Subject: Head and tailstock positioner for our robot welding cells

We build robot welding cells for makers of trailer frames and machine guards. For these cells we need a head and tailstock welding positioner: one motorised horizontal axis that turns a long fixture frame in front of the robot. We would take about 60 a year.

It must carry 500 kg with the centre of gravity 150 mm from the axis. It turns one full turn either way, makes a loaded half turn in 4 s at most, and returns to a taught angle within 0.5 mm at 580 mm radius. Fixture and work swing within that radius. If power fails, the load must stay where it is.

Our fixtures bolt down with M12 screws at 150 mm pitch: two long rows of 14, 720 mm apart, and two cross rows of five, 2,120 mm apart. The mounting face, when level, should be 600 to 750 mm above the floor for hand loading. Three 8 mm air hoses and one 6 mm sensor cable must reach the turning fixture.

At rest the machine may take 3.3 x 0.9 m of floor and weigh 750 kg. Our truck lifts it from the long side, with forks of 120 x 45 mm at 1,100 mm centres.

The robot's controller has a spare servo amplifier (three-phase 200 V, for a 1.5 kW motor, 25 A peak) and 24 V. The cell has a two-channel safety relay. The loader needs a stop button on the machine, and two more to cancel a job or report it loaded. Wiring follows IEC 60204-1.

The welding return is 350 A without a pause, and none of it may pass through a bearing. The shop has 5 to 40 °C, spatter and grinding dust.

Please send us your proposal.

---

**What the axis has to hold**

The payload asks 500 × 9.81 × 0.15 = 736 N m with the frame on edge. The frame adds its own share: 65 kg of tube at 200 mm, 35 kg of strip at 155 mm, and the brackets make about 226 N m. The design load is 962 N m.

An error of 0.5 mm at 580 mm is 3 arc minutes. That rules out ordinary worm gearing with play.

**Where the frame hangs, and what turns it**

| Choice | Taken | Weighed against it |
|---|---|---|
| Fixture face | 150 mm below the axis: work can stand 730 mm high at its middle, inside the 580 mm radius | On the axis: saves 100 kg × 9.81 × 0.15 = 147 N m, but leaves only 580 mm |
| Reducer | Cycloidal, its own bearings carry the faceplate | Worm: cheap to hold with, but its play grows with wear |
| Ratio | 161 | 120: fast enough, but 9.55 × 120 × 0.85 = 974 N m at best, 1% above the load, and less than the load at 2,000 rpm |
| Tail support | Self-aligning, shaft slides | Second fixed bearing: fights the frame's length error and heat |
| Welding return | Brushes at the tail | Loose 95 mm² cable: winds up in the spatter at every turn |

The axis lies 825 mm above the floor, so the fixture face is at 675 mm. The deck is 665 mm below the axis, which leaves 85 mm under the largest fixture.

**Torque from 1.5 kW**

- The motor gives 9.55 N m to 1,500 rpm, then constant power to 2,000 rpm.
- Up to 1,500 rpm: 9.55 × 161 × 0.85 = 1,307 N m. At 2,000 rpm: 7.16 × 161 × 0.85 = 980 N m, 2% above the load.
- Top speed: 6 × 2,000 / 161 = 74.5 degrees/s. With ramps of 0.5 s a half turn takes 2.9 s.
- For an assumed inertia of 150 kg m², rotor included, the ramp adds 150 × 2.6 = 390 N m. The sum of 1,352 N m is within the reducer's 2,500 N m peak, and asks a short overload of 9.9 N m from the motor. Held to 1,500 rpm, with the same ramps, the axis asks 962 + 293 = 1,255 N m; the motor stays within its rated torque, up to an inertia of 177 kg m², and the half turn takes 3.7 s.
- The reducer is rated 1,000 N m, so the load on edge uses 96%. Over whole turns the cubic mean is three quarters of that.
- The motor's spring-applied brake holds 16 × 161 = 2,576 N m, 2.7 times the load. Dropped at full speed, it can load the reducer past its peak; that stop is to be tested. The reducer alone keeps the load from swinging down, so its maker's limit for emergency stops must first be shown to exceed the brake's highest torque; if it does not, a larger reducer is needed.

The motor lies in line behind the reducer and ends 103 mm outside the 200 mm deep column. A louvred hood covers it with 5.5 mm to spare. A column deep enough for the motor would need a longer base.

**A faceplate that turns but does not conduct**

A laminate disc separates the faceplate from the reducer. Nine M12 screws pull through a steel clamp ring and a laminate ring; bushes keep the screws off the faceplate. At 90 N m they pull 9 × 41.7 = 375 kN. That is 40 MPa on the laminate ring, and by friction 375 × 0.13 × 0.06 = 2.9 kN m, above the peak. Three 12 mm drive pins in laminate bushes catch the plate if the joint slips. Laminate settles, so the head hanger has a lidded window through which the screws can be retightened.

**350 A out through the tail**

Current runs from frame to shaft, to a brass collector, to two 200 A brushes. Each brush has a 50 mm² braid; the common cable is 95 mm², at 3.7 A/mm². The socket is rated 500 A at 60% duty, equal to 500 × √0.6 = 387 A continuous. A liner, bushes and isolators insulate the tail bearing from its column.

The shaft floats 5 mm each way. Heating the frame by 30 K uses 0.8 mm of this.

**Frame, columns and base**

The frame is 80 x 80 x 5 tube with 10 mm strips on top, which take the M12 threads. Under the full load, spread evenly, a long side sags about 0.6 mm between its ends; 60 mm tube with its strip would sag more than twice as much. A dropped hanger with a ledge holds each end by six M10 screws and two dowels.

The columns are welded boxes of 8 mm plate, bolted to the base so that they can be shimmed into line and then dowelled. At peak torque the two rows of floor anchors, 564 mm apart, see 2,500 / 0.564 = 4.4 kN. Fork pockets of 138 x 88 mm pass through both base rails.

**How the pieces are made at 60 a year**

This volume pays for no moulds or castings. Plate, tube and bar are cut, welded and machined only at the seats.

| Pieces | Material | Process and what it asks |
|---|---|---|
| Rails, cross members, fork sleeves | S235 tube | Sawn, welded; vents let heat out |
| Column shells, walls, seats | S235 plate | Laser, bent; seats machined |
| Frame tubes, strips, shoes | S355 | Sawn, welded, then faced and tapped together |
| Hangers, ledges | S235 plate | Laser, drilled, welded |
| Faceplate, motor adapter, tail shaft | C45 | Turned; the shaft's three seats ground |
| Clamp ring | C45 | Laser |
| Insulators, brush board | Phenolic laminate | Turned or routed; clamped pieces are loaded across the plies |
| Collector | Brass C360 | Turned |
| Hood | DC01 sheet | Punched, bent, corners welded |
| Covers and panels | DC01 sheet | Laser |
| Deck, feet, rail caps, foot, top and mounting plates | S235 plate | Laser; foot plates milled where they stand on the pads |
| Column pads, bosses, pillars | S235 bar | Sawn or turned |
| Brush springs | Stainless steel 304 | Coiled |

Bought: reducer with input gear, servo motor with brake and encoder, flanged bearing unit for a 55 mm shaft, brushes, connectors, buttons, relays and fasteners.

**Cables stay still, hoses twist**

The cables of motor and buttons end in the headstock; the welding return has its socket in the tailstock. Motor power and encoder have separate connectors. The power connector has pins on the machine, so the controller's live plug has the covered sockets. Two relays in series feed the brake, one for the amplifier and one for the safety relay; either drops it. The stop button opens both safety channels. A loader in danger will reach for it, and a plain raised button is no emergency stop, so it has a latching red mushroom head of 40 mm on a yellow disc of 60 mm, and direct-opening contacts. It adds to the cell's emergency stops and replaces none; the cell's safety relay must stop the robot too.

Fixture lines pass through a laminate tube of 24 mm bore and the hollow tail shaft. Four 8 mm lines need a 19.3 mm circle. They twist one turn each way, so no rotary union is needed. At the tail end two M20 ports lead two of them into the frame; the others run along its outside.

**Assembly and service**

1. Bolt the reducer to its seat from the front; fit adapter and motor from behind; fill with grease.
2. Fit insulators, faceplate, clamp ring and head hanger, then wiring and hood.
3. Fit tail bearing, shaft and collector, then the brush gear as one unit.
4. Align and dowel the columns; lower the frame onto its ledges.
5. Test insulation, earth and stop circuit. Set zero with a 10 mm gauge pin through the faceplate into the reducer's seat.

The brushes are reached behind one cover, the tail's grease nipples behind another.

**Check against the brief**

| Target | Verdict |
|---|---|
| 500 kg at 150 mm | Torque met: 962 N m against 1,000 rated; the tilting moment on the reducer's bearings is to be worked out against its maker's limit, and tested |
| One turn each way | Met, limited by the controller; the limit switch behind it is still missing |
| Half turn in 4 s | Met by calculation at the assumed inertia: 2.9 s, or 3.7 s within the motor's rated torque |
| 0.5 mm at 580 mm | To be tested |
| Load held without power | Met at rest, 2.7 times; open at full speed until the reducer's limit is shown |
| 580 mm swing; face at 600–750 mm | Met: 665 mm to the deck; 675 mm |
| M12 pattern | Met: 14 at 150 mm in rows 720 mm apart, five at 150 mm in rows 2,120 mm apart |
| 3.3 x 0.9 m | Met: 2.955 x 0.81 m |
| 750 kg | Met by estimate, 650 kg; to be weighed |
| Forks | Met, 18 mm side play |
| Fixture lines | Met for space through tube and shaft; twisting life to be tested |
| Amplifier | Met on power: 200 V, 1.5 kW, 9 A rated, about 9.3 A in the ramp against 25 A peak; whether it reads the motor's encoder is open until we know its make and type |
| Loader's buttons | Met: red stops, yellow cancels the job, green reports it loaded |
| 350 A, no bearing current | Met by ratings and insulation; heating at 40 °C to be tested |
| IEC 60204-1; 5 to 40 °C; spatter and dust | Not yet met: the limit switch against overtravel is missing, and grinding dust can pass the hood's louvres to the open relays and terminals, which need a closed box; met at the red button by an emergency stop; the rest to be tested, with the motor's heat under the hood at 40 °C and the reducer's drag at 5 °C |
| 60 a year | Processes chosen for it; not costed |

Trade-offs, of which I accept only the first:

- The reducer has 4% in hand when the frame dwells on edge.
- Only the head end is driven, so the open frame carries torque from its tail half; its twist must be worked out and measured before release. If the tail does not return within 0.5 mm, the long tubes must be stiffer.
- There is no hard stop, so a controller fault could overtwist the hoses. A torn air hose can whip or let clamped work drop, so a limit switch geared to the frame must open the stop circuit just past one turn each way; its drive, insulated from the welding current, has yet to be worked out.

I have not drawn the limit switch or the relays' closed box into the model below. Both hold up the release, and so do the open questions of the reducer's limits and the frame's twist.

design.py (build123d, millimetres) builds the pieces and their assembly, and ends with product, the parts list, where each made piece names the folder of its shop programs. Its other words: bodies: what moves as one, the first standing still; joins: how the copies of a body hold; joints: a tree, each at 0 in the pose drawn; couples: gears, screws, belts and cables; springs: their two ends; cables: drawn only; order: each copy with the way it comes from, and how far; show: about six seconds of the product at work; carries: the load of its use; yearly: how many are made in a year; spec: the ratings, loads, sizes and flows of such a product; turn: leaves its place by turning; drives: what moves each axis; tools: tool points with their payload; unit: two parts of one bought reducer or screw; tolerances: datums, sizes and fits that matter, by piece. Part 1 of 3:

FILE: design.py
import math

from build123d import *


# Head and tailstock welding positioner, one servo axis, 500 kg at 150 mm from the axis.
# x runs across the machine, y along it from the headstock to the tailstock.

UP = (Align.CENTER, Align.CENTER, Align.MIN)
DOWN = (Align.CENTER, Align.CENTER, Align.MAX)


def circle(r, count, start=0):
    """Points evenly spaced on a bolt circle."""
    return polar(r, [start + 360 * k / count for k in range(count)])


def polar(r, angles):
    return [(r * math.cos(math.radians(a)), r * math.sin(math.radians(a))) for a in angles]


def grid(xs, ys):
    return [(x, y) for y in ys for x in xs]


def row(count, pitch, middle=0):
    return [middle + (k - (count - 1) / 2) * pitch for k in range(count)]


def corners(x, y, up=0):
    return grid((-x, x), (up - y, up + y))


# ---- shop standards
PITCH = {3: 0.5, 4: 0.7, 5: 0.8, 6: 1, 8: 1.25, 10: 1.5, 12: 1.75}  # ISO metric coarse
TAP_DRILL = {3: 2.5, 4: 3.3, 5: 4.2, 6: 5, 8: 6.8, 10: 8.5, 12: 10.2}
CLEAR = {3: 3.4, 4: 4.5, 5: 5.5, 6: 6.6, 8: 9, 10: 11, 12: 13.5}  # ISO 273 medium
LEAD = 0.5  # lead-in of dowel holes and small seats
BIG_LEAD = 1  # lead-in of pilots and bores
EDGE_BREAK = 0.3  # on cut edges that a hand meets
PRESS, SLIP = -0.02, 0.02  # a dowel's hole in the piece that keeps it, and in the piece that comes off
WELD_GAP = 0.1  # a side, round a piece that is let into another; the welder grinds it open to a root gap of 0.5
COVER_T = 1.9
COVER_R = 5

# ---- base
BASE_L, BASE_W = 2890, 500
RAIL_W, RAIL_H, RAIL_WALL, RAIL_R = 100, 140, 8, 12
CAP_T = 4.76
RAIL_L = BASE_L - 2 * CAP_T
RAIL_X = (BASE_W - RAIL_W) / 2
VENT_D, VENTS = 6, row(2, 1800)  # let the welding heat out of the rails
CROSS_W, CROSS_WALL, CROSS_R = 100, 5, 10
CROSS_L = BASE_W - 2 * RAIL_W
SLEEVE_W, SLEEVE_H, SLEEVE_WALL, SLEEVE_R = 150, 100, 6, 12
SLEEVE_WINDOW = (SLEEVE_W + 2 * WELD_GAP, SLEEVE_H + 2 * WELD_GAP, SLEEVE_R + WELD_GAP)
FORKS = row(2, 1100)
FOOT_L, FOOT_W, FOOT_T = 150, 160, 15.88
ANCHOR_D, ANCHOR_EDGE = 18, 28  # for M16 floor anchors
RAIL_Z = FOOT_T + RAIL_H / 2
RAIL_TOP = FOOT_T + RAIL_H
PAD_L, PAD_BAR, PAD_T = 300, 20, 19
COLUMN_Y = (BASE_L - PAD_L) / 2
CROSS_ENDS = row(2, BASE_L - CROSS_W)
CROSS_RIBS = row(2, BASE_L - 2 * PAD_L + CROSS_W) + row(2, 360)
DECK_W, DECK_T = 490, 4.76
DECK_L = BASE_L - 2 * PAD_L - 2 * WELD_GAP
DECK_HOLE, DECK_PITCH, DECK_COUNT, DECK_SHIFT = 25, 100, (5, 22), -30
DECK_HOLES = grid(row(DECK_COUNT[0], DECK_PITCH), row(DECK_COUNT[1], DECK_PITCH, DECK_SHIFT))

# ---- columns: x across, y up from the axis, z along it
SOLE_PLATE, SOLE_T, SOLE_R = 15.88, 15.5, 5  # the foot plate, milled where it lies on the pads
SOLE_LAND = 102
SOLE_EDGE = 25
SOLE_SCREWS = corners(BASE_W / 2 - SOLE_EDGE, PAD_L / 2 - SOLE_EDGE)
SOLE_DOWEL, SOLE_DOWEL_L, SOLE_DOWELS = 12, 32, [(230, 60), (-230, -60)]  # flush in the rim, where a drill reaches them from above
SOLE_DRAIN, SOLE_DRAINS = 6.6, corners(115, 60)
PAD_SCREWS = [(x - RAIL_X, y) for x, y in SOLE_SCREWS if x > 0]
PAD_DOWELS = [(x - RAIL_X, y) for x, y in SOLE_DOWELS if x > 0]
AXIS_H, CROWN = 635, 113  # from the foot plate to the axis, and on to the column's top
AXIS_Z = RAIL_TOP + PAD_T + SOLE_T + AXIS_H
COLUMN_W, COLUMN_D = 400, 200
COLUMN_H, COLUMN_MID = AXIS_H + CROWN, (CROWN - AXIS_H) / 2
SHELL_T, SHELL_BEND = 7.94, 16
SHELL_OPEN = 300  # between the shell's returns, shut by a welded wall
WALL_W = SHELL_OPEN - 2 * WELD_GAP
TOP_T = 9.53
TOP = (COLUMN_W - 2 * (SHELL_T + WELD_GAP), COLUMN_D - 2 * (SHELL_T + WELD_GAP), SHELL_BEND - WELD_GAP)
EYES = [(150, 65), (-150, -65)]
EYE_BOSS_D, EYE_BOSS_H = 25, 9  # under the top plate, so that an eye's whole shank is in thread
SIDE_COVER, SIDE_Y = (130, 240, COVER_R), -36
SIDE_WINDOW = (86, 200, 15)
SIDE_SCREWS = corners(55, 110)
PANEL, PANEL_Y = (244, 154, COVER_R), -529
PANEL_WINDOW = (204, 116, 15)
PANEL_SCREWS = grid(row(3, 110), row(2, 134))
MOTOR_WINDOW, MOTOR_WINDOW_Y = (280, 486, 20), -146
BRUSH_WINDOW, BRUSH_WINDOW_Y = (244, 250, 15), -30
BRUSH_COVER = (288, 284, COVER_R)
BRUSH_COVER_SCREWS = [p for p in grid(row(3, 135), row(3, 134)) if p != (0, 0)]
SHAFT_WAY = 80  # round the tail shaft
BOSS_D, BOSS_H = 16, 14

# ---- hood
HOOD_W, HOOD_H, HOOD_D, HOOD_Y = 300, 500, 110, -153
HOOD_T, HOOD_BEND, HOOD_FLANGE = 1.52, 1.52, 16
HOOD_RELIEF, HOOD_LAP = 5, 1.3  # corner relief; how far the walls run on to meet at the welded corners
HOOD_SCREWS = [p for p in grid(row(3, HOOD_W / 2 + 10), row(3, HOOD_H / 2 + 10)) if p != (0, 0)]
LOUVRE_L, LOUVRE_W, LOUVRE_H = 48, 10, 4.5
LOUVRE_PITCH, LOUVRE_COUNT, LOUVRE_Y = (60, 20), (3, 6), 116
LOUVRES = grid(row(LOUVRE_COUNT[0], LOUVRE_PITCH[0]), row(LOUVRE_COUNT[1], LOUVRE_PITCH[1], LOUVRE_Y))

# ---- drive: RV-100N cycloidal reducer, 1.5 kW servo motor
RATIO, EFFICIENCY = 161, 0.85
MOTOR_NM, MOTOR_RPM, MOTOR_TOP_RPM = 9.55, 1500, 2000  # rated torque up to the rated speed, 1.5 kW from there to the top speed
REDUCER_RATED, REDUCER_PEAK = 1000, 2500
PAYLOAD_KG, PAYLOAD_OFF, CRADLE_NM = 500, 150, 226  # the empty frame hangs on the same side of the axis as the payload
RV_D, RV_FLANGE, RV_PILOT, RV_PILOT_L, RV_NOSE = 208, 18, 179, 34, 20
RV_FACE, RV_OUTPUT, RV_BORE, RV_BORE_L = 22, 158, 50, 6
RV_BOLT_R, RV_GROOVE_Z = 97, -29.5
RV_SCREWS = circle(RV_BOLT_R, 16, 11.25)
RV_OUTPUT_SCREWS, RV_OUTPUT_TAP = circle(60, 9, 90), 18
DRIVE_PIN, DRIVE_PIN_L, DRIVE_PIN_DEEP, DRIVE_PINS = 12, 24, 10, circle(65, 3, 30)  # in the reducer's output, between its screws
RV_RACE, RV_JOURNAL, RV_BEARING_W, RV_BEARINGS = 168, 144, 10, (2, -34)
RV_PIN_R, RV_PIN_D, RV_PINS = 80, 5, 40
RV_DISC_D, RV_DISC_T, RV_DISCS, RV_THROW = 152, 11.5, (-10.5, -23), 1
RV_CRANKS, RV_POSTS, RV_POST_D = circle(40, 3, 90), circle(52, 3, 30), 32
RV_CRANK_D, RV_CAM_D, RV_SPUR_D, RV_SPUR_Z, RV_SPUR_T = 20, 28, 63.6, -45, 8.5
GEAR_HUB, GEAR_HUB_L, GEAR_FLOOR, PINION_D, PINION_L = 40, 50, 3, 15.6, 12
DRAW_RING, PLUG_RING = (6.2, 10, 1), (10.2, 14, 1)  # copper sealing rings, DIN 7603
SEAT_W, SEAT_LOW, SEAT_R = 236, 145, 20
SEAT_HIGH = CROWN - TOP_T - WELD_GAP
SEAT_PLATE, SEAT_SKIM, SEAT_T, SEAT_PROUD = 25.4, 0.7, 24, 2  # SEAT_T: from the front to the adapter's land
SEAT_LAND, SEAT_LAND_TOP, SEAT_LAND_R = 218, 102, 40  # on the back, cut through the bore; it stays under the column's top
ZERO_PIN, ZERO_AT, ZERO_DEEP = 10, (0, -125), 16  # with the frame level, a gauge pin passes through the faceplate into the seat: the axis' zero
SEAT_BORE = RV_PILOT + 0.03  # H7
ADAPTER_D, ADAPTER_FLAT, ADAPTER_FLANGE, ADAPTER_BODY, ADAPTER_L = 212, 101, 32, 170, 81
ADAPTER_PILOT_L, GREASE_ROOM, GREASE_ROOM_L = 11, 164, 26
ADAPTER_WEB, ADAPTER_WAY, ADAPTER_HOLLOW = 44, 54, 100
ADAPTER_SCREWS = circle(RV_BOLT_R, 8, 22.5)
GREASE_PORTS, PORT_DRILL, PORT_TAP = polar(76, (0, 90, 180)), 9, 12  # one inlet, two outlets, M10x1
SEAL_D, SEAL_OD, SEAL_W, SEAL_SEAT = 40, 62, 7, 8
MOTOR_SQUARE, MOTOR_FLANGE, MOTOR_PILOT, MOTOR_PILOT_L = 130, 12, 110, 6  # 130 servo flange
MOTOR_SCREWS, MOTOR_TAP = circle(145 / 2, 4, 45), 18
MOTOR_BODY, MOTOR_L, BRAKE_L, ENCODER_D, ENCODER_L = 128, 125, 45, 90, 30
MOTOR_SHAFT, MOTOR_SHAFT_L, MOTOR_JOURNAL, MOTOR_RACE = 22, 55, 25, 52
MOTOR_BEARING_W, MOTOR_BEARINGS = 15, (-15, -MOTOR_L)
STATOR_D, ROTOR_D, STACK_Z, STACK_L = 112, 70, -106, 86
KEY_B, KEY_H, KEY_L, KEY_DEEP, KEY_Z = 6, 6, 32, 3.5, 35  # DIN 6885
MOTOR_SOCKETS = [(-92, MOTOR_BODY / 2, 28), (-146, MOTOR_BODY / 2, 20), (-184, ENCODER_D / 2 + 4, 20)]  # place along the motor, seat, thread
SOCKET_L, PLUG_GRIP, PLUG_L = 18, 10, 45
RING_CORD, RING_STEP, RING_STEP_L = 2.5, 3.3, 1.9  # O-rings that lie in a step round a pilot
INSULATOR_D, INSULATOR_T, INSULATOR_SPIGOT = 176, 3, 5
BUSH_HOLE, BUSH_BORE, BUSH_PLAY, BUSH_SHORT = 16, 12.4, 0.2, 0.5  # the bushes are shorter than their holes, and take none of the screws' pull
PIN_BUSH_HOLE, PIN_BUSH_TIGHT, PIN_BUSH_PLAY = 18, 0.04, 0.15  # the play as turned; pressing in and the pin's m6 take 0.04, the rest is for the pins' places
PIN_POSITION = 0.05  # the zone in which each pin bush's seat lies, from the faceplate's hub and pilot
ISOLATOR_T = 3  # the laminate sheet under the clamp ring and under the tail bearing's washers
CLAMP_D, CLAMP_BORE, CLAMP_T = 146, 84, 6.35
RV_Z = SEAT_PROUD
SEAT_BACK = SEAT_T - SEAT_PROUD
MOTOR_Z = -SEAT_BACK - ADAPTER_L

# ---- faceplate, hangers and frame
FACEPLATE_D, FACEPLATE_RIM = 350, 16
FACEPLATE_T, FACEPLATE_HUB, FACEPLATE_HUB_L, FACEPLATE_WEB = 27, 172, 3, 12
FACEPLATE_POCKET = 156  # leaves 5 of air all round the clamp ring
ISOLATOR_D = FACEPLATE_POCKET - 0.5
FACEPLATE_Z = RV_Z + RV_FACE + INSULATOR_T
HANGER_W, HANGER_T, HANGER_TOP, HANGER_LOW, HANGER_R = 220, 19.05, 100, 279, 20
HANGER_BORE = 50
HEAD_HANGER_SCREWS = polar(105, (30, 150, 210, 240, 300, 330))
HANGER_DOWEL, HEAD_HANGER_DOWELS = 10, grid(row(2, 180), (-90,))
HANGER_WINDOW, HANGER_LID, HANGER_LID_SCREWS, HANGER_LID_TAP = 148, 172, circle(80, 4, 45), 9  # the way to the faceplate's screws
TAIL_HANGER_SCREWS, TAIL_HANGER_TAP, TAIL_HANGER_DRILL = circle(46, 6), 14.2, 16.5
HEAD_HANGER_Z, TAIL_HANGER_Z = FACEPLATE_Z + FACEPLATE_T, 48
FRAME_L, FRAME_W, FRAME_Y, FRAME_DROP = 2200, 800, -20, 150
TUBE, TUBE_WALL, TUBE_R = 80, 5, 8
STRIP_BAR, STRIP_T, STRIP_PITCH = 12, 10, 150  # strips and shoes are faced flat on the welded frame
LONG_HOLES, SHORT_HOLES = row(14, STRIP_PITCH), row(5, STRIP_PITCH)  # M12 for the fixture
SHORT_STRIP_L = FRAME_W - 2 * TUBE
LID, LIDS = (200, 60, COVER_R), row(2, 1800)  # over the hose ways in the long tubes
LID_T, LID_SCREWS = 1.52, corners(90, 22)
LID_WINDOW = (160, 36, 10)
PORT_D, PORT_PITCH, SHORT_PORTS = 20, 1.5, row(2, 450)  # M20x1.5 for hose glands, in the tubes' undersides: two at each end, one below each lid
SHOE_W, SHOE_T = 70, 10
SHOE_SCREWS = grid(row(3, 85), (18, 52))  # from the frame's inner face
SHOE_DOWELS = grid(row(2, 90), (35,))
LEDGE_PLATE, LEDGE_T, LEDGE_LIP, LEDGE_CBORE, LEDGE_CBORE_L = 19.05, 18.5, 10, 17.5, 10.5
LEDGE_DROP = FRAME_DROP + STRIP_T + TUBE + SHOE_T
FACE_Y = COLUMN_Y - COLUMN_D / 2
HEAD_LEDGE_L = FACE_Y + FRAME_Y - FRAME_L / 2 + TUBE - HEAD_HANGER_Z - HANGER_T
TAIL_LEDGE_L = FACE_Y - FRAME_Y - FRAME_L / 2 + TUBE - TAIL_HANGER_Z - HANGER_T

# ---- tail bearing and welding return
SHAFT_BORE, SHAFT_BACK_BORE, SHAFT_BORE_STEP, SPIGOT_L = 30, 32, 88, 9
SHAFT_FLANGE, SHAFT_FLANGE_T, SHAFT_NECK, SHAFT_NECK_END, SHAFT_ROOT = 120, 13, 66, 75.5, 3
JOURNAL, JOURNAL_END, COLLECTOR_SEAT, SHAFT_END = 55, 142, 45, 184
SHAFT_PITCH, RELIEF_D, RELIEF_W, RELIEF_END = 1.5, 42.6, 4, 170  # M45x1.5 for the locknut
SHAFT_FIT = 0.04  # off the spigot, the journal and the collector's seat
BEARING_SEAT, BEARING_SEAT_PLATE, BEARING_SEAT_T = (250, 200, 15), 19.05, 18
LINER, LINER_T = (170, 170, 18), 4
TB_A, TB_W, TB_E, TB_HOLE, TB_G, TB_HUB, TB_I = 162, 125, 130, 19, 20, 43, 25  # UCF211
TB_SEAT, TB_B, TB_SHORT, TB_BO, TB_RIM = 100, 55.6, 22.2, 25, 69
TB_TRACK, TB_BALL = 38.75, 14.3
DOG_THREAD, DOG_PITCH, DOG_L, DOG_D, DOG_POINT, DOG_AT = 10, 1.25, 12, 7, 3, 46.5  # the insert's dog-point screw
KEYWAY_W, KEYWAY_L, KEYWAY_FLOOR, KEYWAY_R = 7.1, 18, 24, 0.762  # lets the shaft float 5 each way, for the frame's tolerance, sag and heat
DOG_GAP = 1  # under the dog point
GROOVE_D, GROOVE_DEEP, CHANNEL_D, CHANNEL_DEEP = 4, 1, 3.969, 1.2  # round-bottomed; they lead grease from the inner ring's nipple all round the journal
NIPPLE_L, NIPPLE_FLATS, NIPPLE_HEX = 5.5, 11, 3  # DIN 71412 A, in the insert's second screw hole
BEARING_SCREWS = corners(TB_E / 2, TB_E / 2)
BEARING_ISOLATOR_D = 36
COLLECTOR_D, COLLECTOR_L, COLLECTOR_HUB, COLLECTOR_HUB_L = 120, 26, 69, 14
LOCKNUT_D, LOCKNUT_T = 65, 13
BRUSH_D, BRUSH_BORE, BRUSH_T, BRUSH_GAP = 116, 72, 25, 4
BRUSH_PIN, BRUSH_PIN_L, BRUSH_PIN_R, BRUSH_PIN_HOLE = 8, 45, 47, 21
BRUSH_PINS = polar(BRUSH_PIN_R, (45, 315, 135, 225))
SPRING_D, SPRING_WIRE, SPRING_COILS, SPRING_FREE, SPRING_L = 12, 1.2, 7, 34, 20
KEEPER_D, KEEPER_L, KEEPER_M, KEEPER_THREAD, KEEPER_HEAD, KEEPER_HEAD_T = 8, 40, 6, 11, 13, 5.5  # ISO 7379; its head meets the board when the brush has come 10 forward
KEEPERS = polar(BRUSH_PIN_R, (0, 180))
LINE_TUBE_D, LINE_TUBE_WALL, LINE_TUBE_L, LINE_TUBE_IN = 28, 2, 90, 15  # LINE_TUBE_IN: how far it reaches into the shaft
GROMMET_HOLE, GROMMET_D, GROMMET_LIP, GROMMET_GROOVE = 35, 42, 2.2, 2
BOARD, BOARD_Y, BOARD_T, BOARD_WAY = (236, 225, 12), -27.5, 10, LINE_TUBE_D + 0.2
BOARD_PIN = BRUSH_PIN - 0.03
PILLAR_FLATS, PILLAR_STUD, PILLAR_STUD_L, PILLAR_NECK, PILLAR_NECK_L, PILLAR_TAP = 17, 10, 15, 7.7, 3, 16
PILLARS = corners(105, 65)
STUD_AT = (0, -118)
LINER_Z = SHELL_T + BEARING_SEAT_T
BEARING_Z = LINER_Z + LINER_T
INSERT_RING_Z = BEARING_Z + TB_I - TB_SHORT
KEYWAY_Z = TAIL_HANGER_Z + INSERT_RING_Z + DOG_AT
GROOVE_Z = TAIL_HANGER_Z + BEARING_Z + TB_I
COLLECTOR_Z = JOURNAL_END - TAIL_HANGER_Z
BRUSH_Z = COLLECTOR_Z + COLLECTOR_L
BOARD_Z = BRUSH_Z + BRUSH_T + SPRING_L
PILLAR_L = BOARD_Z - LINER_Z
LUG = {50: (18.5, 2.6, 46, 12.4, 9.8, 18), 95: (25, 3.4, 60, 17, 13.5, 23)}  # palm width and thickness, length, tube, bore, barrel
RETURN_CABLE_D = 18  # welding cable of 95 mm2 in EPDM for 105 C
DINSE_HOLE, DINSE_THREAD, DINSE_BACK = 30.5, 30, 32
DINSE_KEY, DINSE_KEY_PLAY = (4, 17.5), 0.2  # width and reach of the key that takes the plug's twist into the panel

# ---- controls and connectors
BUTTONS = grid((0,), row(3, 60, -9))[::-1]  # stop, reset, start
PB_HOLE, PB_NOTCH = 22.3, (3.2, 12.95)  # IEC 60947-5-1
PB_BEZEL, PB_BEZEL_H, PB_THREAD, PB_BUTTON, PB_RAISE, PB_TRAVEL, PB_DEPTH = 29.5, 11, 22, 22.5, 6, 4, 52
STOP_HEAD, STOP_HEAD_H, STOP_DISC, STOP_DISC_T = 40, 12, 60, 0.8  # the emergency stop's mushroom head, and the yellow disc under its bezel
GX_AT, GX_HOLE = (-88, 0), 20.2  # GX20
GX_THREAD, GX_FRONT, GX_FLANGE, GX_BACK, GX_INSIDE, GX_CUP = 20, 13, 24, 8.5, 17, 5
GX_PINS = circle(6, 9, 110) + circle(2.2, 3, 90)
POWER_X, POWER_CUTOUT, POWER_SCREWS = -26, (35, 82, 2), corners(16, 51.5)  # bulkhead housing, size 16B
POWER_FLANGE, POWER_BODY, POWER_H = (43.5, 113, 4), (43, 93, 5), 29
SIGNAL_X, SIGNAL_CUTOUT, SIGNAL_SCREWS = 50, (22, 57.5, 2), corners(8.75, 35)  # bulkhead housing, size 10A
SIGNAL_FLANGE, SIGNAL_BODY, SIGNAL_H = (29.5, 81, 3), (29, 63, 4), 24
HOUSING_FLANGE_T, INSERT_BACK = 4, 14
CONTACT_L, POWER_WELL = 12, (28, 68, 1)  # the power pins stand in a well
BOND_AT = (90, 14)
CHASSIS, CHASSIS_T, CHASSIS_Y, CHASSIS_SHIFT = (260, 200, COVER_R), 4.76, -270, -15  # the mounting plate and all on it
CHASSIS_SCREWS = corners(115, 85, CHASSIS_SHIFT)
DIN_L, DIN_X, DIN_W, DIN_H = 150, -45, 35, 7.5  # EN 60715
DIN_SCREWS = grid(row(2, 134, DIN_X), (0,))
TERMINAL_W, TERMINAL_L, TERMINAL_H = 6.2, 42.5, 47
TERMINALS = row(12, TERMINAL_W, -72)
RELAYS, RELAY_W, RELAY_L, RELAY_H = (-23, 0), 22.5, 78, 66
END_CLAMP_W = 9.5
END_CLAMPS = (TERMINALS[0] - (TERMINAL_W + END_CLAMP_W) / 2 - 0.1, RELAYS[-1] + (RELAY_W + END_CLAMP_W) / 2 + 0.1)
CELL_X, CELL_BOX, CELL_BOX_H = 80, (34, 72, 4), 24
CELL_SCREWS = grid(row(2, 50, CELL_X), (0,))
CLIPS = {"Control": (TERMINALS[5], 9), "Brake": (RELAYS[1], 6), "Power": (38, 11), "Encoder": (CELL_X, 7)}  # place across the plate, and the cable's diameter
CLIP_Y, CLIP_W, CLIP_WALL, CLIP_TAB, CLIP_REACH = -85, 9, 2, 1.2, 8
CLIP_SCREWS = [(x + d / 2 + CLIP_REACH, CLIP_Y) for x, d in CLIPS.values()]
EARTHS, TAG_T, TAG_L = grid(row(3, 48, 22), (-520,)), 0.8, 21.5  # one screw each for the supply's earth, the hood and the panel
HOOD_STUD_AT, STUD_FLANGE, STUD_FLANGE_T, STUD_NECK, STUD_L = (100, -200), 5.5, 1, 2, 10  # ISO 13918 PT, M4
CHASSIS_Z = SHELL_T + BOSS_H
EYE_D, EYE_L, EYE_COLLAR, EYE_E, EYE_OUTER, EYE_INNER = 10, 17, 25, 8, 45, 25  # DIN 580


# ---- features

def shifted(points, x=0, y=0):
    return [(u + x, v + y) for u, v in points]


def holes(points, z, d, depth):
    """Holes that go down from the height z, or up if the depth is negative."""
    with Locations(*[(x, y, z) for x, y in points]):
        Cylinder(d / 2, abs(depth), align=DOWN if depth > 0 else UP, mode=Mode.SUBTRACT)


def lead_ins(points, z, d, size=LEAD, below=False):
    with Locations(*[Location((x, y, z), (180 * below, 0, 0)) for x, y in points]):
        Cone(d / 2, d / 2 + size, size, align=DOWN, mode=Mode.SUBTRACT)


def outline(size, *middles, plane=Plane.XY):
    """Rounded rectangles (width, height, radius) about the given middles."""
    with BuildSketch(plane) as shape:
        with Locations(*(middles or [(0, 0)])):
            RectangleRounded(*size)
    return shape.sketch


def hollow_section(w, h, wall, r):
    with BuildSketch(Plane.YZ) as shape:
        RectangleRounded(w, h, r)
        RectangleRounded(w - 2 * wall, h - 2 * wall, r - wall, mode=Mode.SUBTRACT)
    return shape.sketch


def half_section(points):
    """The outline (radius, height) of a turned piece."""
    with BuildSketch(Plane.XZ) as shape:
        Polygon(*points, align=None)
    return shape.sketch


def polygon(flats, sides, z=0):
    with BuildSketch(Plane.XY.offset(z)) as shape:
        RegularPolygon(flats / 2, sides, major_radius=False, rotation=22.5 * (sides == 8))
    return shape.sketch


def rounds(points, z, d, height):
    with Locations(*[(x, y, z) for x, y in points]):
        Cylinder(d / 2, abs(height), align=UP if height > 0 else DOWN)


CENTRE = [(0, 0)]


# ---- base

def make_base_rail():
    with BuildPart() as rail:
        extrude(hollow_section(RAIL_H, RAIL_W, RAIL_WALL, RAIL_R), RAIL_L / 2, both=True)
        extrude(outline(SLEEVE_WINDOW, *grid(FORKS, (0,))), RAIL_W, both=True, mode=Mode.SUBTRACT)
        holes(grid(VENTS, (0,)), RAIL_W / 2, VENT_D, RAIL_WALL)
    return rail.part


def make_rail_cap():
    with BuildPart() as cap:
        extrude(outline((RAIL_W, RAIL_H, RAIL_R)), CAP_T)
    return cap.part


def make_cross_member():
    with BuildPart() as member:
        extrude(hollow_section(CROSS_W, CROSS_W, CROSS_WALL, CROSS_R), CROSS_L / 2, both=True)
        holes(CENTRE, -CROSS_W / 2, VENT_D, -CROSS_WALL)
    return member.part


def make_fork_sleeve():
    with BuildPart() as sleeve:
        extrude(hollow_section(SLEEVE_W, SLEEVE_H, SLEEVE_WALL, SLEEVE_R), BASE_W / 2, both=True)
        chamfer(sleeve.faces().filter_by(Axis.X).edges(), EDGE_BREAK)
    return sleeve.part


def make_foot():
    with BuildPart() as foot:
        extrude(outline((FOOT_W, FOOT_L, 2)), FOOT_T)
        holes([(FOOT_W / 2 - ANCHOR_EDGE, 0)], FOOT_T, ANCHOR_D, FOOT_T)
    return foot.part


def make_column_pad():
    with BuildPart() as pad:
        Box(RAIL_W, PAD_L, PAD_T, align=UP)
        holes(PAD_SCREWS, PAD_T, 12, PAD_T)
        holes(PAD_DOWELS, PAD_T, SOLE_DOWEL + PRESS, PAD_T)
    return pad.part


def make_deck():
    with BuildPart() as deck:
        with BuildSketch():
            RectangleRounded(DECK_W, DECK_L, 2)
            with Locations(*DECK_HOLES):
                Circle(DECK_HOLE / 2, mode=Mode.SUBTRACT)
        extrude(amount=DECK_T)
    return deck.part


# ---- columns

def make_foot_plate():
    """Lies with its top on z = 0."""
    with BuildPart() as plate:
        extrude(outline((BASE_W, PAD_L, SOLE_R)), -SOLE_PLATE)
        with Locations(*[(x, 0, -SOLE_T) for x in row(2, BASE_W)]):
            Box(2 * SOLE_LAND, PAD_L, SOLE_PLATE, align=DOWN, mode=Mode.SUBTRACT)
        holes(SOLE_DRAINS, 0, SOLE_DRAIN, SOLE_PLATE)
        holes(SOLE_SCREWS, 0, CLEAR[12], SOLE_PLATE)
        holes(SOLE_DOWELS, 0, SOLE_DOWEL + PRESS, SOLE_PLATE)
        lead_ins(SOLE_DOWELS, 0, SOLE_DOWEL + PRESS)
    return plate.part


def shell():
    """A column's plate, bent four times; its broad side lies on z = 0."""
    side = Plane(origin=(COLUMN_W / 2, SIDE_Y, COLUMN_D / 2), x_dir=(0, 0, -1), z_dir=(1, 0, 0))
    with BuildPart() as bent:
        with BuildSketch(Plane.XZ.offset(AXIS_H)):
            with Locations((0, COLUMN_D / 2)):
                RectangleRounded(COLUMN_W, COLUMN_D, SHELL_BEND + SHELL_T)
        extrude(amount=-COLUMN_H)
        chamfer(bent.edges().group_by(Axis.Y)[-1], EDGE_BREAK)
        with BuildSketch(Plane.XZ.offset(AXIS_H)):
            with Locations((0, COLUMN_D / 2)):
                RectangleRounded(COLUMN_W - 2 * SHELL_T, COLUMN_D - 2 * SHELL_T, SHELL_BEND)
            with Locations((0, COLUMN_D)):
                Rectangle(SHELL_OPEN, COLUMN_D)
        extrude(amount=-COLUMN_H, mode=Mode.SUBTRACT)
        extrude(outline(SIDE_WINDOW, plane=side), -SHELL_T, mode=Mode.SUBTRACT)
        with Locations(side):
            holes(SIDE_SCREWS, 0, 4, SHELL_T)
    return bent.part


def make_head_shell():
    with BuildPart() as head:
        add(shell())
        extrude(outline(MOTOR_WINDOW, (0, MOTOR_WINDOW_Y)), SHELL_T, mode=Mode.SUBTRACT)
        extrude(outline(PANEL_WINDOW, (0, PANEL_Y)), SHELL_T, mode=Mode.SUBTRACT)
        holes(shifted(HOOD_SCREWS, y=HOOD_Y) + shifted(PANEL_SCREWS, y=PANEL_Y), SHELL_T, 4, SHELL_T)
    return head.part


def make_tail_shell():
    with BuildPart() as tail:
        add(shell())
        holes(CENTRE, SHELL_T, SHAFT_WAY, SHELL_T)
    return tail.part


def wall_plate():
    """Shuts a shell; its inside lies on z = 0."""
    with BuildPart() as wall:
        with Locations((0, COLUMN_MID)):
            Box(WALL_W, COLUMN_H, SHELL_T, align=UP)
        chamfer(wall.edges().group_by(Axis.Y)[-1].sort_by(Axis.Z)[-1], EDGE_BREAK)
    return wall.part


def make_head_wall():
    window = (SEAT_W + 2 * WELD_GAP, SEAT_HIGH + SEAT_LOW + 2 * WELD_GAP, SEAT_R + WELD_GAP)
    with BuildPart() as wall:
        add(wall_plate())
        extrude(outline(window, (0, (SEAT_HIGH - SEAT_LOW) / 2)), SHELL_T, mode=Mode.SUBTRACT)
    return wall.part


def make_tail_wall():
    with BuildPart() as wall:
        add(wall_plate())
        extrude(outline(BRUSH_WINDOW, (0, BRUSH_WINDOW_Y)), SHELL_T, mode=Mode.SUBTRACT)
        extrude(outline(PANEL_WINDOW, (0, PANEL_Y)), SHELL_T, mode=Mode.SUBTRACT)
        holes(shifted(BRUSH_COVER_SCREWS, y=BRUSH_WINDOW_Y) + shifted(PANEL_SCREWS, y=PANEL_Y), SHELL_T, 4, SHELL_T)
    return wall.part


def make_top_plate():
    with BuildPart() as plate:
        extrude(outline(TOP), TOP_T / 2, both=True)
        holes(EYES, TOP_T / 2, EYE_D, TOP_T)
    return plate.part


def make_eye_boss():
    with BuildPart() as boss:
        Cylinder(EYE_BOSS_D / 2, EYE_BOSS_H, align=DOWN)
        holes(CENTRE, 0, EYE_D, EYE_BOSS_H)
    return boss.part


def seat_land():
    with BuildSketch() as land:
        Circle(SEAT_LAND / 2)
        with Locations((0, SEAT_LAND_TOP)):
            Rectangle(SEAT_LAND, SEAT_LAND, align=(Align.CENTER, Align.MIN), mode=Mode.SUBTRACT)
        fillet(land.vertices().group_by(Axis.Y)[-1], SEAT_LAND_R)
    return land.sketch


def make_reducer_seat():
    """The reducer's flange lies on z = 0; the bore takes its pilot, and the land on the back the motor adapter."""
    with BuildPart() as seat:
        extrude(outline((SEAT_W, SEAT_HIGH + SEAT_LOW, SEAT_R), (0, (SEAT_HIGH - SEAT_LOW) / 2)), SEAT_SKIM - SEAT_PLATE)
        extrude(Pos(0, 0, -SEAT_T) * seat_land(), -SEAT_PLATE, mode=Mode.SUBTRACT)
        holes(CENTRE, 0, SEAT_BORE, SEAT_T)
        lead_ins(CENTRE, 0, SEAT_BORE, BIG_LEAD)
        holes(RV_SCREWS + ADAPTER_SCREWS, 0, 8, SEAT_T)
        holes([ZERO_AT], 0, ZERO_PIN + SLIP, ZERO_DEEP)
        lead_ins([ZERO_AT], 0, ZERO_PIN + SLIP)
    return seat.part


def make_bearing_seat():
    with BuildPart() as seat:
        extrude(outline(BEARING_SEAT), BEARING_SEAT_T)
        holes(CENTRE, BEARING_SEAT_T, SHAFT_WAY, BEARING_SEAT_T)
        holes(BEARING_SCREWS, BEARING_SEAT_T, 12, BEARING_SEAT_T)
        holes(PILLARS, BEARING_SEAT_T, PILLAR_STUD, BEARING_SEAT_T)
    return seat.part


def make_boss():
    with BuildPart() as boss:
        Cylinder(BOSS_D / 2, BOSS_H, align=UP)
        chamfer(boss.edges().sort_by(Axis.Z)[-1], LEAD)
        holes(CENTRE, BOSS_H, 6, BOSS_H)
    return boss.part


# ---- covers

def make_hood():
    """The flange lies on z = 0."""
    outer, half_w, half_h = HOOD_BEND + HOOD_T, HOOD_W / 2, HOOD_H / 2
    relief = HOOD_RELIEF - math.pi / 2 * (HOOD_BEND + 0.38 * HOOD_T)  # what the relief takes of the straight wall
    with BuildPart() as hood:
        with Locations((0, 0, HOOD_D)):
            Box(HOOD_W - 2 * outer, HOOD_H - 2 * outer, HOOD_T, align=DOWN)
        for turn, out, along, ear in ((0, half_w, half_h, HOOD_FLANGE), (180, half_w, half_h, HOOD_FLANGE), (90, half_h, half_w, None), (270, half_h, half_w, None)):
            across = Plane.XZ.rotated((0, 0, turn))
            with BuildSketch(across):
                with BuildLine():
                    RadiusArc((out - outer, HOOD_D), (out, HOOD_D - outer), outer)
                    Polyline((out, HOOD_D - outer), (out, HOOD_D - outer - relief), (out - HOOD_T, HOOD_D - outer - relief), (out - HOOD_T, HOOD_D - outer))
                    RadiusArc((out - outer, HOOD_D - HOOD_T), (out - HOOD_T, HOOD_D - outer), HOOD_BEND)
                    Line((out - outer, HOOD_D - HOOD_T), (out - outer, HOOD_D))
                make_face()
            extrude(amount=along - outer, both=True)
            with BuildSketch(across):
                with BuildLine():
                    Polyline((out - HOOD_T, outer), (out - HOOD_T, HOOD_D - outer - relief), (out, HOOD_D - outer - relief), (out, outer))
                    RadiusArc((out + HOOD_BEND, HOOD_T), (out, outer), HOOD_BEND)
                    Polyline((out + HOOD_BEND, HOOD_T), (out + HOOD_FLANGE, HOOD_T), (out + HOOD_FLANGE, 0), (out + HOOD_BEND, 0))
                    RadiusArc((out + HOOD_BEND, 0), (out - HOOD_T, outer), outer)
                make_face()
            extrude(amount=along - outer + HOOD_LAP, both=True)
            if ear:  # the long flanges run on and fill the corners
                with Locations(Rot(0, 0, turn) * Pos(out + outer, 0, 0)):
                    Box(HOOD_FLANGE - outer, 2 * (along + ear), HOOD_T, align=(Align.MIN, Align.CENTER, Align.MIN))
        flange = hood.edges().filter_by_position(Axis.Z, HOOD_T - 0.01, HOOD_T + 0.01)
        chamfer([edge for axis in (Axis.X, Axis.Y) for end in (0, -1) for edge in flange.group_by(axis)[end]], EDGE_BREAK)
        holes(HOOD_SCREWS, HOOD_T, CLEAR[4], HOOD_T)
        for z, mode in ((HOOD_D, Mode.ADD), (HOOD_D - HOOD_T, Mode.SUBTRACT)):
            with Locations(*[(x, y, z) for x, y in LOUVRES]):
                add(louvre(), mode=mode)
    return hood.part


def louvre():
    """Stands highest along its cut, which opens downward."""
    with BuildPart() as form:
        with BuildSketch(Plane.XZ.offset(LOUVRE_W / 2)):
            Trapezoid(LOUVRE_L, LOUVRE_H, 45, align=(Align.CENTER, Align.MIN))
        extrude(amount=-LOUVRE_W)
        with BuildSketch(Plane.YZ):
            Polygon((-LOUVRE_W / 2, 0), (LOUVRE_W / 2, 0), (-LOUVRE_W / 2, LOUVRE_H), align=None)
        extrude(amount=LOUVRE_L, both=True, mode=Mode.INTERSECT)
    return form.part


def cover(size, screws, thickness=COVER_T):
    with BuildPart() as sheet:
        extrude(outline(size), thickness)
        holes(screws, thickness, CLEAR[4], thickness)
    return sheet.part


def make_side_cover():
    return cover(SIDE_COVER, SIDE_SCREWS)


def make_brush_cover():
    with BuildPart() as sheet:
        add(cover(BRUSH_COVER, BRUSH_COVER_SCREWS))
        holes([(0, -BRUSH_WINDOW_Y)], COVER_T, GROMMET_HOLE, COVER_T)
    return sheet.part


def make_hanger_lid():
    """Keeps spatter out of the faceplate's pocket."""
    with BuildPart() as lid:
        Cylinder(HANGER_LID / 2, COVER_T, align=UP)
        holes(HANGER_LID_SCREWS, COVER_T, CLEAR[4], COVER_T)
    return lid.part


def make_hose_lid():
    return cover(LID, LID_SCREWS, LID_T)


def make_button_plate():
    with BuildPart() as plate:
        add(cover(SIDE_COVER, SIDE_SCREWS))
        holes(BUTTONS, COVER_T, PB_HOLE, COVER_T)
        with Locations(*BUTTONS):
            Box(*PB_NOTCH, COVER_T, align=(Align.CENTER, Align.MIN, Align.MIN), mode=Mode.SUBTRACT)
    return plate.part


def make_connector_panel():
    with BuildPart() as panel:
        add(cover(PANEL, PANEL_SCREWS + shifted(POWER_SCREWS, POWER_X) + [BOND_AT]))
        extrude(outline(POWER_CUTOUT, (POWER_X, 0)), COVER_T, mode=Mode.SUBTRACT)
        extrude(outline(SIGNAL_CUTOUT, (SIGNAL_X, 0)), COVER_T, mode=Mode.SUBTRACT)
        holes(shifted(SIGNAL_SCREWS, SIGNAL_X), COVER_T, CLEAR[3], COVER_T)
        holes([GX_AT], COVER_T, GX_HOLE, COVER_T)
    return panel.part


def make_return_panel():
    with BuildPart() as panel:
        add(cover(PANEL, PANEL_SCREWS))
        holes(CENTRE, COVER_T, DINSE_HOLE, COVER_T)
        Box(*(size + DINSE_KEY_PLAY for size in DINSE_KEY), COVER_T, align=(Align.CENTER, Align.MIN, Align.MIN), mode=Mode.SUBTRACT)
    return panel.part


def make_mounting_plate():
    with BuildPart() as plate:
        extrude(outline(CHASSIS, (0, CHASSIS_SHIFT)), CHASSIS_T)
        holes(CHASSIS_SCREWS, CHASSIS_T, CLEAR[6], CHASSIS_T)
        holes(DIN_SCREWS + CELL_SCREWS + CLIP_SCREWS, CHASSIS_T, 4, CHASSIS_T)
    return plate.part


# ---- drive

def adapter_section():
    """Outside, and the bores from the reducer's end and from the motor's end."""
    flange, body, pilot, motor, step = ADAPTER_D / 2, ADAPTER_BODY / 2, SEAT_BORE / 2, (MOTOR_PILOT + 0.03) / 2, MOTOR_PILOT / 2 + RING_STEP
    outside = [(flange - BIG_LEAD, 0), (flange, BIG_LEAD), (flange, ADAPTER_FLANGE - BIG_LEAD), (flange - BIG_LEAD, ADAPTER_FLANGE), (body, ADAPTER_FLANGE),
               (body, ADAPTER_L - BIG_LEAD), (body - BIG_LEAD, ADAPTER_L)]
    front = [(pilot + BIG_LEAD, 0), (pilot, 2 * BIG_LEAD), (pilot, ADAPTER_PILOT_L), (GREASE_ROOM / 2, ADAPTER_PILOT_L), (GREASE_ROOM / 2, GREASE_ROOM_L),
             (SEAL_OD / 2 + LEAD, GREASE_ROOM_L),
             (SEAL_OD / 2, GREASE_ROOM_L + 2 * LEAD), (SEAL_OD / 2, GREASE_ROOM_L + SEAL_SEAT), (ADAPTER_WAY / 2, GREASE_ROOM_L + SEAL_SEAT),
             (ADAPTER_WAY / 2, ADAPTER_WEB)]
    back = [(step, ADAPTER_L), (step, ADAPTER_L - RING_STEP_L), (motor + 0.3, ADAPTER_L - RING_STEP_L), (motor, ADAPTER_L - RING_STEP_L - 0.3),
            (motor, ADAPTER_L - MOTOR_PILOT_L - 1),
            (ADAPTER_HOLLOW / 2, ADAPTER_L - MOTOR_PILOT_L - 1), (ADAPTER_HOLLOW / 2, ADAPTER_WEB)]
    return outside, front, back


def make_motor_adapter():
    outside, front, back = adapter_section()
    with BuildPart() as adapter:
        revolve(half_section(outside + back + front[::-1]), Axis.Z)
        with Locations((0, ADAPTER_FLAT)):  # passes under the column's top
            Box(ADAPTER_D, ADAPTER_D, ADAPTER_L, align=(Align.CENTER, Align.MIN, Align.MIN), mode=Mode.SUBTRACT)
        holes(ADAPTER_SCREWS, ADAPTER_FLANGE, CLEAR[8], ADAPTER_FLANGE)
        holes(MOTOR_SCREWS, ADAPTER_L, 8, MOTOR_TAP)
        holes(MOTOR_SCREWS, ADAPTER_L, TAP_DRILL[8], MOTOR_TAP + 3 * PITCH[8])
        holes(GREASE_PORTS, ADAPTER_L, 10, PORT_TAP)
        holes(GREASE_PORTS, ADAPTER_L, PORT_DRILL, ADAPTER_L - GREASE_ROOM_L)
    return adapter.part


def insulator_section():
    spigot, top = (RV_BORE - 0.04) / 2, INSULATOR_T + INSULATOR_SPIGOT
    return [(spigot - LEAD, top), (spigot, top - LEAD), (spigot, INSULATOR_T), (INSULATOR_D / 2, INSULATOR_T),
            (INSULATOR_D / 2, 0), (spigot, 0), (spigot, LEAD - INSULATOR_SPIGOT), (spigot - LEAD, -INSULATOR_SPIGOT)]


def make_insulating_disc():
    """Centres the faceplate on the reducer's output and keeps the welding current out of it."""
    with BuildPart() as disc:
        revolve(half_section([(0, INSULATOR_T + INSULATOR_SPIGOT), *insulator_section(), (0, -INSULATOR_SPIGOT)]), Axis.Z)
        holes(RV_OUTPUT_SCREWS, INSULATOR_T, BUSH_HOLE, INSULATOR_T)
        holes(DRIVE_PINS, INSULATOR_T, BUSH_BORE, INSULATOR_T)
    return disc.part


FACEPLATE_BUSH = (BUSH_HOLE - BUSH_PLAY, BUSH_BORE, INSULATOR_T + FACEPLATE_WEB + ISOLATOR_T - BUSH_SHORT)  # outside, bore, length
BEARING_BUSH = (TB_HOLE - BUSH_PLAY, BUSH_BORE, LINER_T + TB_G + ISOLATOR_T - BUSH_SHORT)
PIN_BUSH = (PIN_BUSH_HOLE + PIN_BUSH_TIGHT, DRIVE_PIN + PIN_BUSH_PLAY, FACEPLATE_WEB - BUSH_SHORT)


def bush_section(d, bore, length):
    """Outside and bore, from the end that leads."""
    return [[(r + side * LEAD, length), (r, length - LEAD), (r, 0)] for r, side in ((d / 2, -1), (bore / 2, 1))]


def bush(*size):
    outside, bore = bush_section(*size)
    with BuildPart() as sleeve:
        revolve(half_section(outside + bore[::-1]), Axis.Z)
    return sleeve.part


def make_faceplate_bush():
    return bush(*FACEPLATE_BUSH)


def make_bearing_bush():
    return bush(*BEARING_BUSH)


def make_pin_bush():
    """Takes a drive pin's torque into the faceplate."""
    return bush(*PIN_BUSH)


def make_insulating_ring():
    """Covers the whole floor of the faceplate's pocket."""
    with BuildPart() as ring:
        Cylinder(ISOLATOR_D / 2, ISOLATOR_T, align=UP)
        holes(CENTRE, ISOLATOR_T, RV_BORE, ISOLATOR_T)
        holes(RV_OUTPUT_SCREWS, ISOLATOR_T, BUSH_HOLE, ISOLATOR_T)
    return ring.part


def make_clamp_ring():
    """Spreads the pull of the faceplate's nine screws over the insulating ring."""
    with BuildPart() as ring:
        Cylinder(CLAMP_D / 2, CLAMP_T, align=UP)
        holes(CENTRE, CLAMP_T, CLAMP_BORE, CLAMP_T)
        holes(RV_OUTPUT_SCREWS, CLAMP_T, CLEAR[12], CLAMP_T)
    return ring.part


def faceplate_section():
    """Outside from the hub to the face, the pilot bore, and the pocket in the face."""
    hub, rim, back, pilot, pocket = FACEPLATE_HUB / 2, FACEPLATE_D / 2, FACEPLATE_T - FACEPLATE_RIM, RV_BORE / 2, FACEPLATE_POCKET / 2
    outside = [(hub - BIG_LEAD, 0), (hub, BIG_LEAD), (hub, FACEPLATE_HUB_L), (hub + back - FACEPLATE_HUB_L, back), (rim - BIG_LEAD, back), (rim, back + BIG_LEAD),
               (rim, FACEPLATE_T - BIG_LEAD), (rim - BIG_LEAD, FACEPLATE_T)]
    bore = [(pilot + BIG_LEAD, 0), (pilot, BIG_LEAD), (pilot, FACEPLATE_WEB)]
    return outside, bore, [(pocket + BIG_LEAD, FACEPLATE_T), (pocket, FACEPLATE_T - BIG_LEAD), (pocket, FACEPLATE_WEB)]


def make_faceplate():
    outside, bore, pocket = faceplate_section()
    with BuildPart() as plate:
        revolve(half_section(outside + pocket + bore[::-1]), Axis.Z)
        holes(RV_OUTPUT_SCREWS, FACEPLATE_WEB, BUSH_HOLE, FACEPLATE_WEB)
        holes(DRIVE_PINS, FACEPLATE_WEB, PIN_BUSH_HOLE, FACEPLATE_WEB)
        lead_ins(DRIVE_PINS, FACEPLATE_WEB, PIN_BUSH_HOLE)
        holes(HEAD_HANGER_SCREWS, FACEPLATE_T, 12, FACEPLATE_RIM)
        for points, d in ((HEAD_HANGER_DOWELS, HANGER_DOWEL + PRESS), ([ZERO_AT], ZERO_PIN + SLIP)):
            holes(points, FACEPLATE_T, d, FACEPLATE_RIM)
            lead_ins(points, FACEPLATE_T, d)
    return plate.part


# ---- hangers and frame

def hanger():
    """Its back lies on z = 0."""
    with BuildPart() as plate:
        with BuildSketch() as shape:
            with Locations((0, (HANGER_TOP - HANGER_LOW) / 2)):
                Rectangle(HANGER_W, HANGER_TOP + HANGER_LOW)
            fillet(shape.vertices().group_by(Axis.Y)[-1], HANGER_R)
        extrude(amount=HANGER_T)
    return plate.part


def make_head_hanger():
    with BuildPart() as plate:
        add(hanger())
        holes(CENTRE, HANGER_T, HANGER_WINDOW, HANGER_T)
        holes(HANGER_LID_SCREWS, HANGER_T, 4, HANGER_LID_TAP)
        holes(HANGER_LID_SCREWS, HANGER_T, TAP_DRILL[4], HANGER_LID_TAP + 3 * PITCH[4])
        holes([*HEAD_HANGER_SCREWS, ZERO_AT], HANGER_T, CLEAR[12], HANGER_T)
        holes(HEAD_HANGER_DOWELS, HANGER_T, HANGER_DOWEL + SLIP, HANGER_T)
        lead_ins(HEAD_HANGER_DOWELS, 0, HANGER_DOWEL + SLIP, below=True)
    return plate.part


def make_tail_hanger():
    with BuildPart() as plate:
        add(hanger())
        holes(CENTRE, HANGER_T, HANGER_BORE, HANGER_T)
        lead_ins(CENTRE, 0, HANGER_BORE, BIG_LEAD, below=True)
        holes(TAIL_HANGER_SCREWS, 0, 10, -TAIL_HANGER_TAP)
        holes(TAIL_HANGER_SCREWS, 0, TAP_DRILL[10], -TAIL_HANGER_DRILL)
    return plate.part


def ledge(length):
    """The frame lies on z = 0, with its inner face at y = 0."""
    with BuildPart() as plate:
        with Locations((0, -LEDGE_LIP)):
            Box(HANGER_W, LEDGE_LIP + length, LEDGE_T, align=(Align.CENTER, Align.MIN, Align.MAX))
        holes(SHOE_SCREWS, 0, CLEAR[10], LEDGE_T)
        holes(SHOE_SCREWS, -LEDGE_T, LEDGE_CBORE, -LEDGE_CBORE_L)
        holes(SHOE_DOWELS, 0, HANGER_DOWEL + PRESS, LEDGE_T)
        lead_ins(SHOE_DOWELS, 0, HANGER_DOWEL + PRESS)
    return plate.part


def make_head_ledge():
    return ledge(HEAD_LEDGE_L)


def make_tail_ledge():
    return ledge(TAIL_LEDGE_L)


def frame_tube(length):
    """Mitred at both ends; +y is the frame's outside."""
    with BuildPart() as tube:
        extrude(hollow_section(TUBE, TUBE, TUBE_WALL, TUBE_R), length / 2, both=True)
        with BuildSketch():
            Trapezoid(length, TUBE, 45, rotation=180)
        extrude(amount=TUBE, both=True, mode=Mode.INTERSECT)
    return tube.part


def make_long_tube():
    side = Plane(origin=(0, TUBE / 2, 0), x_dir=(1, 0, 0), z_dir=(0, 1, 0))
    with BuildPart() as tube:
        add(frame_tube(FRAME_L))
        holes(grid(LONG_HOLES, (0,)), TUBE / 2, 12, TUBE_WALL)
        holes(grid(LIDS, (0,)), -TUBE / 2, PORT_D, -TUBE_WALL)
        extrude(outline(LID_WINDOW, *grid(LIDS, (0,)), plane=side), -TUBE_WALL, mode=Mode.SUBTRACT)
        with Locations(side):
            holes([p for x in LIDS for p in shifted(LID_SCREWS, x)], 0, 4, TUBE_WALL)
    return tube.part


def make_short_tube():
    with BuildPart() as tube:
        add(frame_tube(FRAME_W))
        holes(grid(SHORT_HOLES, (0,)), TUBE / 2, 12, TUBE_WALL)
        holes(grid(SHORT_PORTS, (0,)), -TUBE / 2, PORT_D, -TUBE_WALL)
        holes(shifted(SHOE_SCREWS, y=-TUBE / 2), -TUBE / 2, 10, -TUBE_WALL)
        holes(shifted(SHOE_DOWELS, y=-TUBE / 2), -TUBE / 2, HANGER_DOWEL + SLIP, -TUBE_WALL)
    return tube.part


def strip(length, places):
    with BuildPart() as bar:
        Box(length, TUBE, STRIP_T, align=DOWN)
        holes(grid(places, (0,)), 0, 12, STRIP_T)
        lead_ins(grid(places, (0,)), 0, 12, EDGE_BREAK)
    return bar.part


def make_long_strip():
    return strip(FRAME_L, LONG_HOLES)

def make_short_strip():
    return strip(SHORT_STRIP_L, SHORT_HOLES)


def make_frame_shoe():
    with BuildPart() as shoe:
        Box(HANGER_W, SHOE_W, SHOE_T, align=(Align.CENTER, Align.MIN, Align.MIN))
        holes(SHOE_SCREWS, SHOE_T, 10, SHOE_T)
        holes(SHOE_DOWELS, SHOE_T, HANGER_DOWEL + SLIP, SHOE_T)
        lead_ins(SHOE_DOWELS, 0, HANGER_DOWEL + SLIP, below=True)
    return shoe.part


# ---- tail shaft and welding return

def shaft_section(stock=0):
    """The spigot's side and the bearing's side; the flange bears on z = 0. stock is left on the three seats for grinding."""
    spigot, journal, seat = ((d - SHAFT_FIT) / 2 + stock for d in (HANGER_BORE, JOURNAL, COLLECTOR_SEAT))
    flange, neck, end = SHAFT_FLANGE / 2, SHAFT_NECK / 2, COLLECTOR_SEAT / 2
    front = [(spigot - BIG_LEAD - stock, -SPIGOT_L), (spigot, BIG_LEAD + stock - SPIGOT_L), (spigot, 0), (flange - BIG_LEAD, 0), (flange, BIG_LEAD)]
    back = [(flange, SHAFT_FLANGE_T - BIG_LEAD), (flange - BIG_LEAD, SHAFT_FLANGE_T), (neck, SHAFT_FLANGE_T), (neck, SHAFT_NECK_END), (journal, SHAFT_NECK_END),
            (journal, JOURNAL_END - BIG_LEAD - stock), (journal - BIG_LEAD - stock, JOURNAL_END), (seat, JOURNAL_END), (seat, RELIEF_END - RELIEF_W),
            (RELIEF_D / 2, RELIEF_END - RELIEF_W), (RELIEF_D / 2, RELIEF_END), (end, RELIEF_END), (end, SHAFT_END - BIG_LEAD), (end - BIG_LEAD, SHAFT_END)]
    return front, back


def make_tail_shaft():
    """Hollow, for the hoses and sensor leads of a fixture's clamps; they twist with the frame, one turn each way."""
    front, back = shaft_section()
    journal = (JOURNAL - SHAFT_FIT) / 2
    bore = [(SHAFT_BACK_BORE / 2, SHAFT_END), (SHAFT_BACK_BORE / 2, SHAFT_BORE_STEP), (SHAFT_BORE / 2, SHAFT_BORE_STEP), (SHAFT_BORE / 2, -SPIGOT_L)]
    with BuildPart() as shaft:
        revolve(half_section(front + back + bore), Axis.Z)
        fillet(shaft.edges().filter_by(GeomType.CIRCLE).filter_by_position(Axis.Z, SHAFT_FLANGE_T, SHAFT_FLANGE_T).sort_by(SortBy.RADIUS)[0], SHAFT_ROOT)
        holes(TAIL_HANGER_SCREWS, SHAFT_FLANGE_T, CLEAR[10], SHAFT_FLANGE_T)
        with BuildSketch(Plane(origin=(KEYWAY_FLOOR, 0, KEYWAY_Z), x_dir=(0, 0, 1), z_dir=(1, 0, 0))):
            SlotOverall(KEYWAY_L, KEYWAY_W)
        extrude(amount=JOURNAL / 2, mode=Mode.SUBTRACT)
        fillet(shaft.faces(Select.LAST).filter_by(Axis.X).sort_by(Axis.X)[0].edges(), KEYWAY_R)
        with Locations((0, 0, GROOVE_Z)):
            Torus(journal - GROOVE_DEEP + GROOVE_D / 2, GROOVE_D / 2, mode=Mode.SUBTRACT)
        channel = Plane(origin=(0, journal - CHANNEL_DEEP + CHANNEL_D / 2, (GROOVE_Z + KEYWAY_Z) / 2), x_dir=(0, 0, 1), z_dir=(-1, 0, 0))
        with BuildSketch(channel):
            SlotCenterToCenter(KEYWAY_Z - GROOVE_Z, CHANNEL_D)
            split(bisect_by=Plane.ZX)
        revolve(axis=Axis(channel.origin, channel.x_dir), mode=Mode.SUBTRACT)
    return shaft.part


def make_bearing_liner():
    with BuildPart() as liner:
        extrude(outline(LINER), LINER_T)
        holes(CENTRE, LINER_T, SHAFT_WAY, LINER_T)
        holes(BEARING_SCREWS, LINER_T, TB_HOLE, LINER_T)
    return liner.part


def make_bearing_isolator():
    """Lies between the bearing's housing and a thick steel washer."""
    with BuildPart() as ring:
        Cylinder(BEARING_ISOLATOR_D / 2, ISOLATOR_T, align=UP)
        holes(CENTRE, ISOLATOR_T, TB_HOLE, ISOLATOR_T)
    return ring.part


def collector_section():
    hub, rim, bore = COLLECTOR_HUB / 2, COLLECTOR_D / 2, COLLECTOR_SEAT / 2
    outside = [(hub - LEAD, 0), (hub, LEAD), (hub, COLLECTOR_HUB_L), (rim - LEAD, COLLECTOR_HUB_L), (rim, COLLECTOR_HUB_L + LEAD), (rim, COLLECTOR_L - LEAD),
               (rim - LEAD, COLLECTOR_L)]
    return outside, [(bore + BIG_LEAD, 0), (bore, BIG_LEAD), (bore, COLLECTOR_L)]


def make_collector():
    outside, bore = collector_section()
    with BuildPart() as ring:
        revolve(half_section(outside + bore[::-1]), Axis.Z)
        with Locations(Location((0, 0, COLLECTOR_HUB_L / 2), (0, -90, 0))):
            holes(CENTRE, COLLECTOR_HUB / 2, 6, COLLECTOR_HUB / 2)
    return ring.part


def make_brush_board():
    with BuildPart() as board:
        extrude(outline(BOARD, (0, BOARD_Y)), BOARD_T)
        holes(CENTRE, BOARD_T, BOARD_WAY, BOARD_T)
        holes(PILLARS + KEEPERS, BOARD_T, CLEAR[8], BOARD_T)
        holes([STUD_AT], BOARD_T, CLEAR[10], BOARD_T)
        holes(BRUSH_PINS, BOARD_T, BOARD_PIN, BOARD_T)
        lead_ins(BRUSH_PINS, 0, BOARD_PIN, below=True)
    return board.part


def pillar_stud():
    stud, tip = PILLAR_STUD / 2, -PILLAR_STUD_L
    return [(stud - BIG_LEAD, tip), (stud, tip + BIG_LEAD), (stud, -PILLAR_NECK_L), (PILLAR_NECK / 2, -PILLAR_NECK_L), (PILLAR_NECK / 2, 0)]


def make_pillar():
    """A hexagon stand-off that stays screwed into the bearing's seat; its shoulder lies on z = 0."""
    with BuildPart() as pillar:
        extrude(polygon(PILLAR_FLATS, 6), PILLAR_L)
        revolve(half_section([(0, -PILLAR_STUD_L), *pillar_stud(), (0, 0)]), Axis.Z)
        holes(CENTRE, PILLAR_L, 8, PILLAR_TAP)
        holes(CENTRE, PILLAR_L, TAP_DRILL[8], PILLAR_TAP + 3 * PITCH[8])
    return pillar.part


def make_line_tube():
    """Leads a fixture's lines from the brush cover past the live brush gear into the shaft, and dust from the shaft past the brushes."""
    with BuildPart() as tube:
        Cylinder(LINE_TUBE_D / 2, LINE_TUBE_L, align=UP)
        holes(CENTRE, LINE_TUBE_L, LINE_TUBE_D - 2 * LINE_TUBE_WALL, LINE_TUBE_L)
    return tube.part


def make_brush_spring():
    with BuildPart() as spring:
        Cylinder(SPRING_D / 2, SPRING_L, align=UP)
        holes(CENTRE, SPRING_L, SPRING_D - 2 * SPRING_WIRE, SPRING_L)
    return spring.part
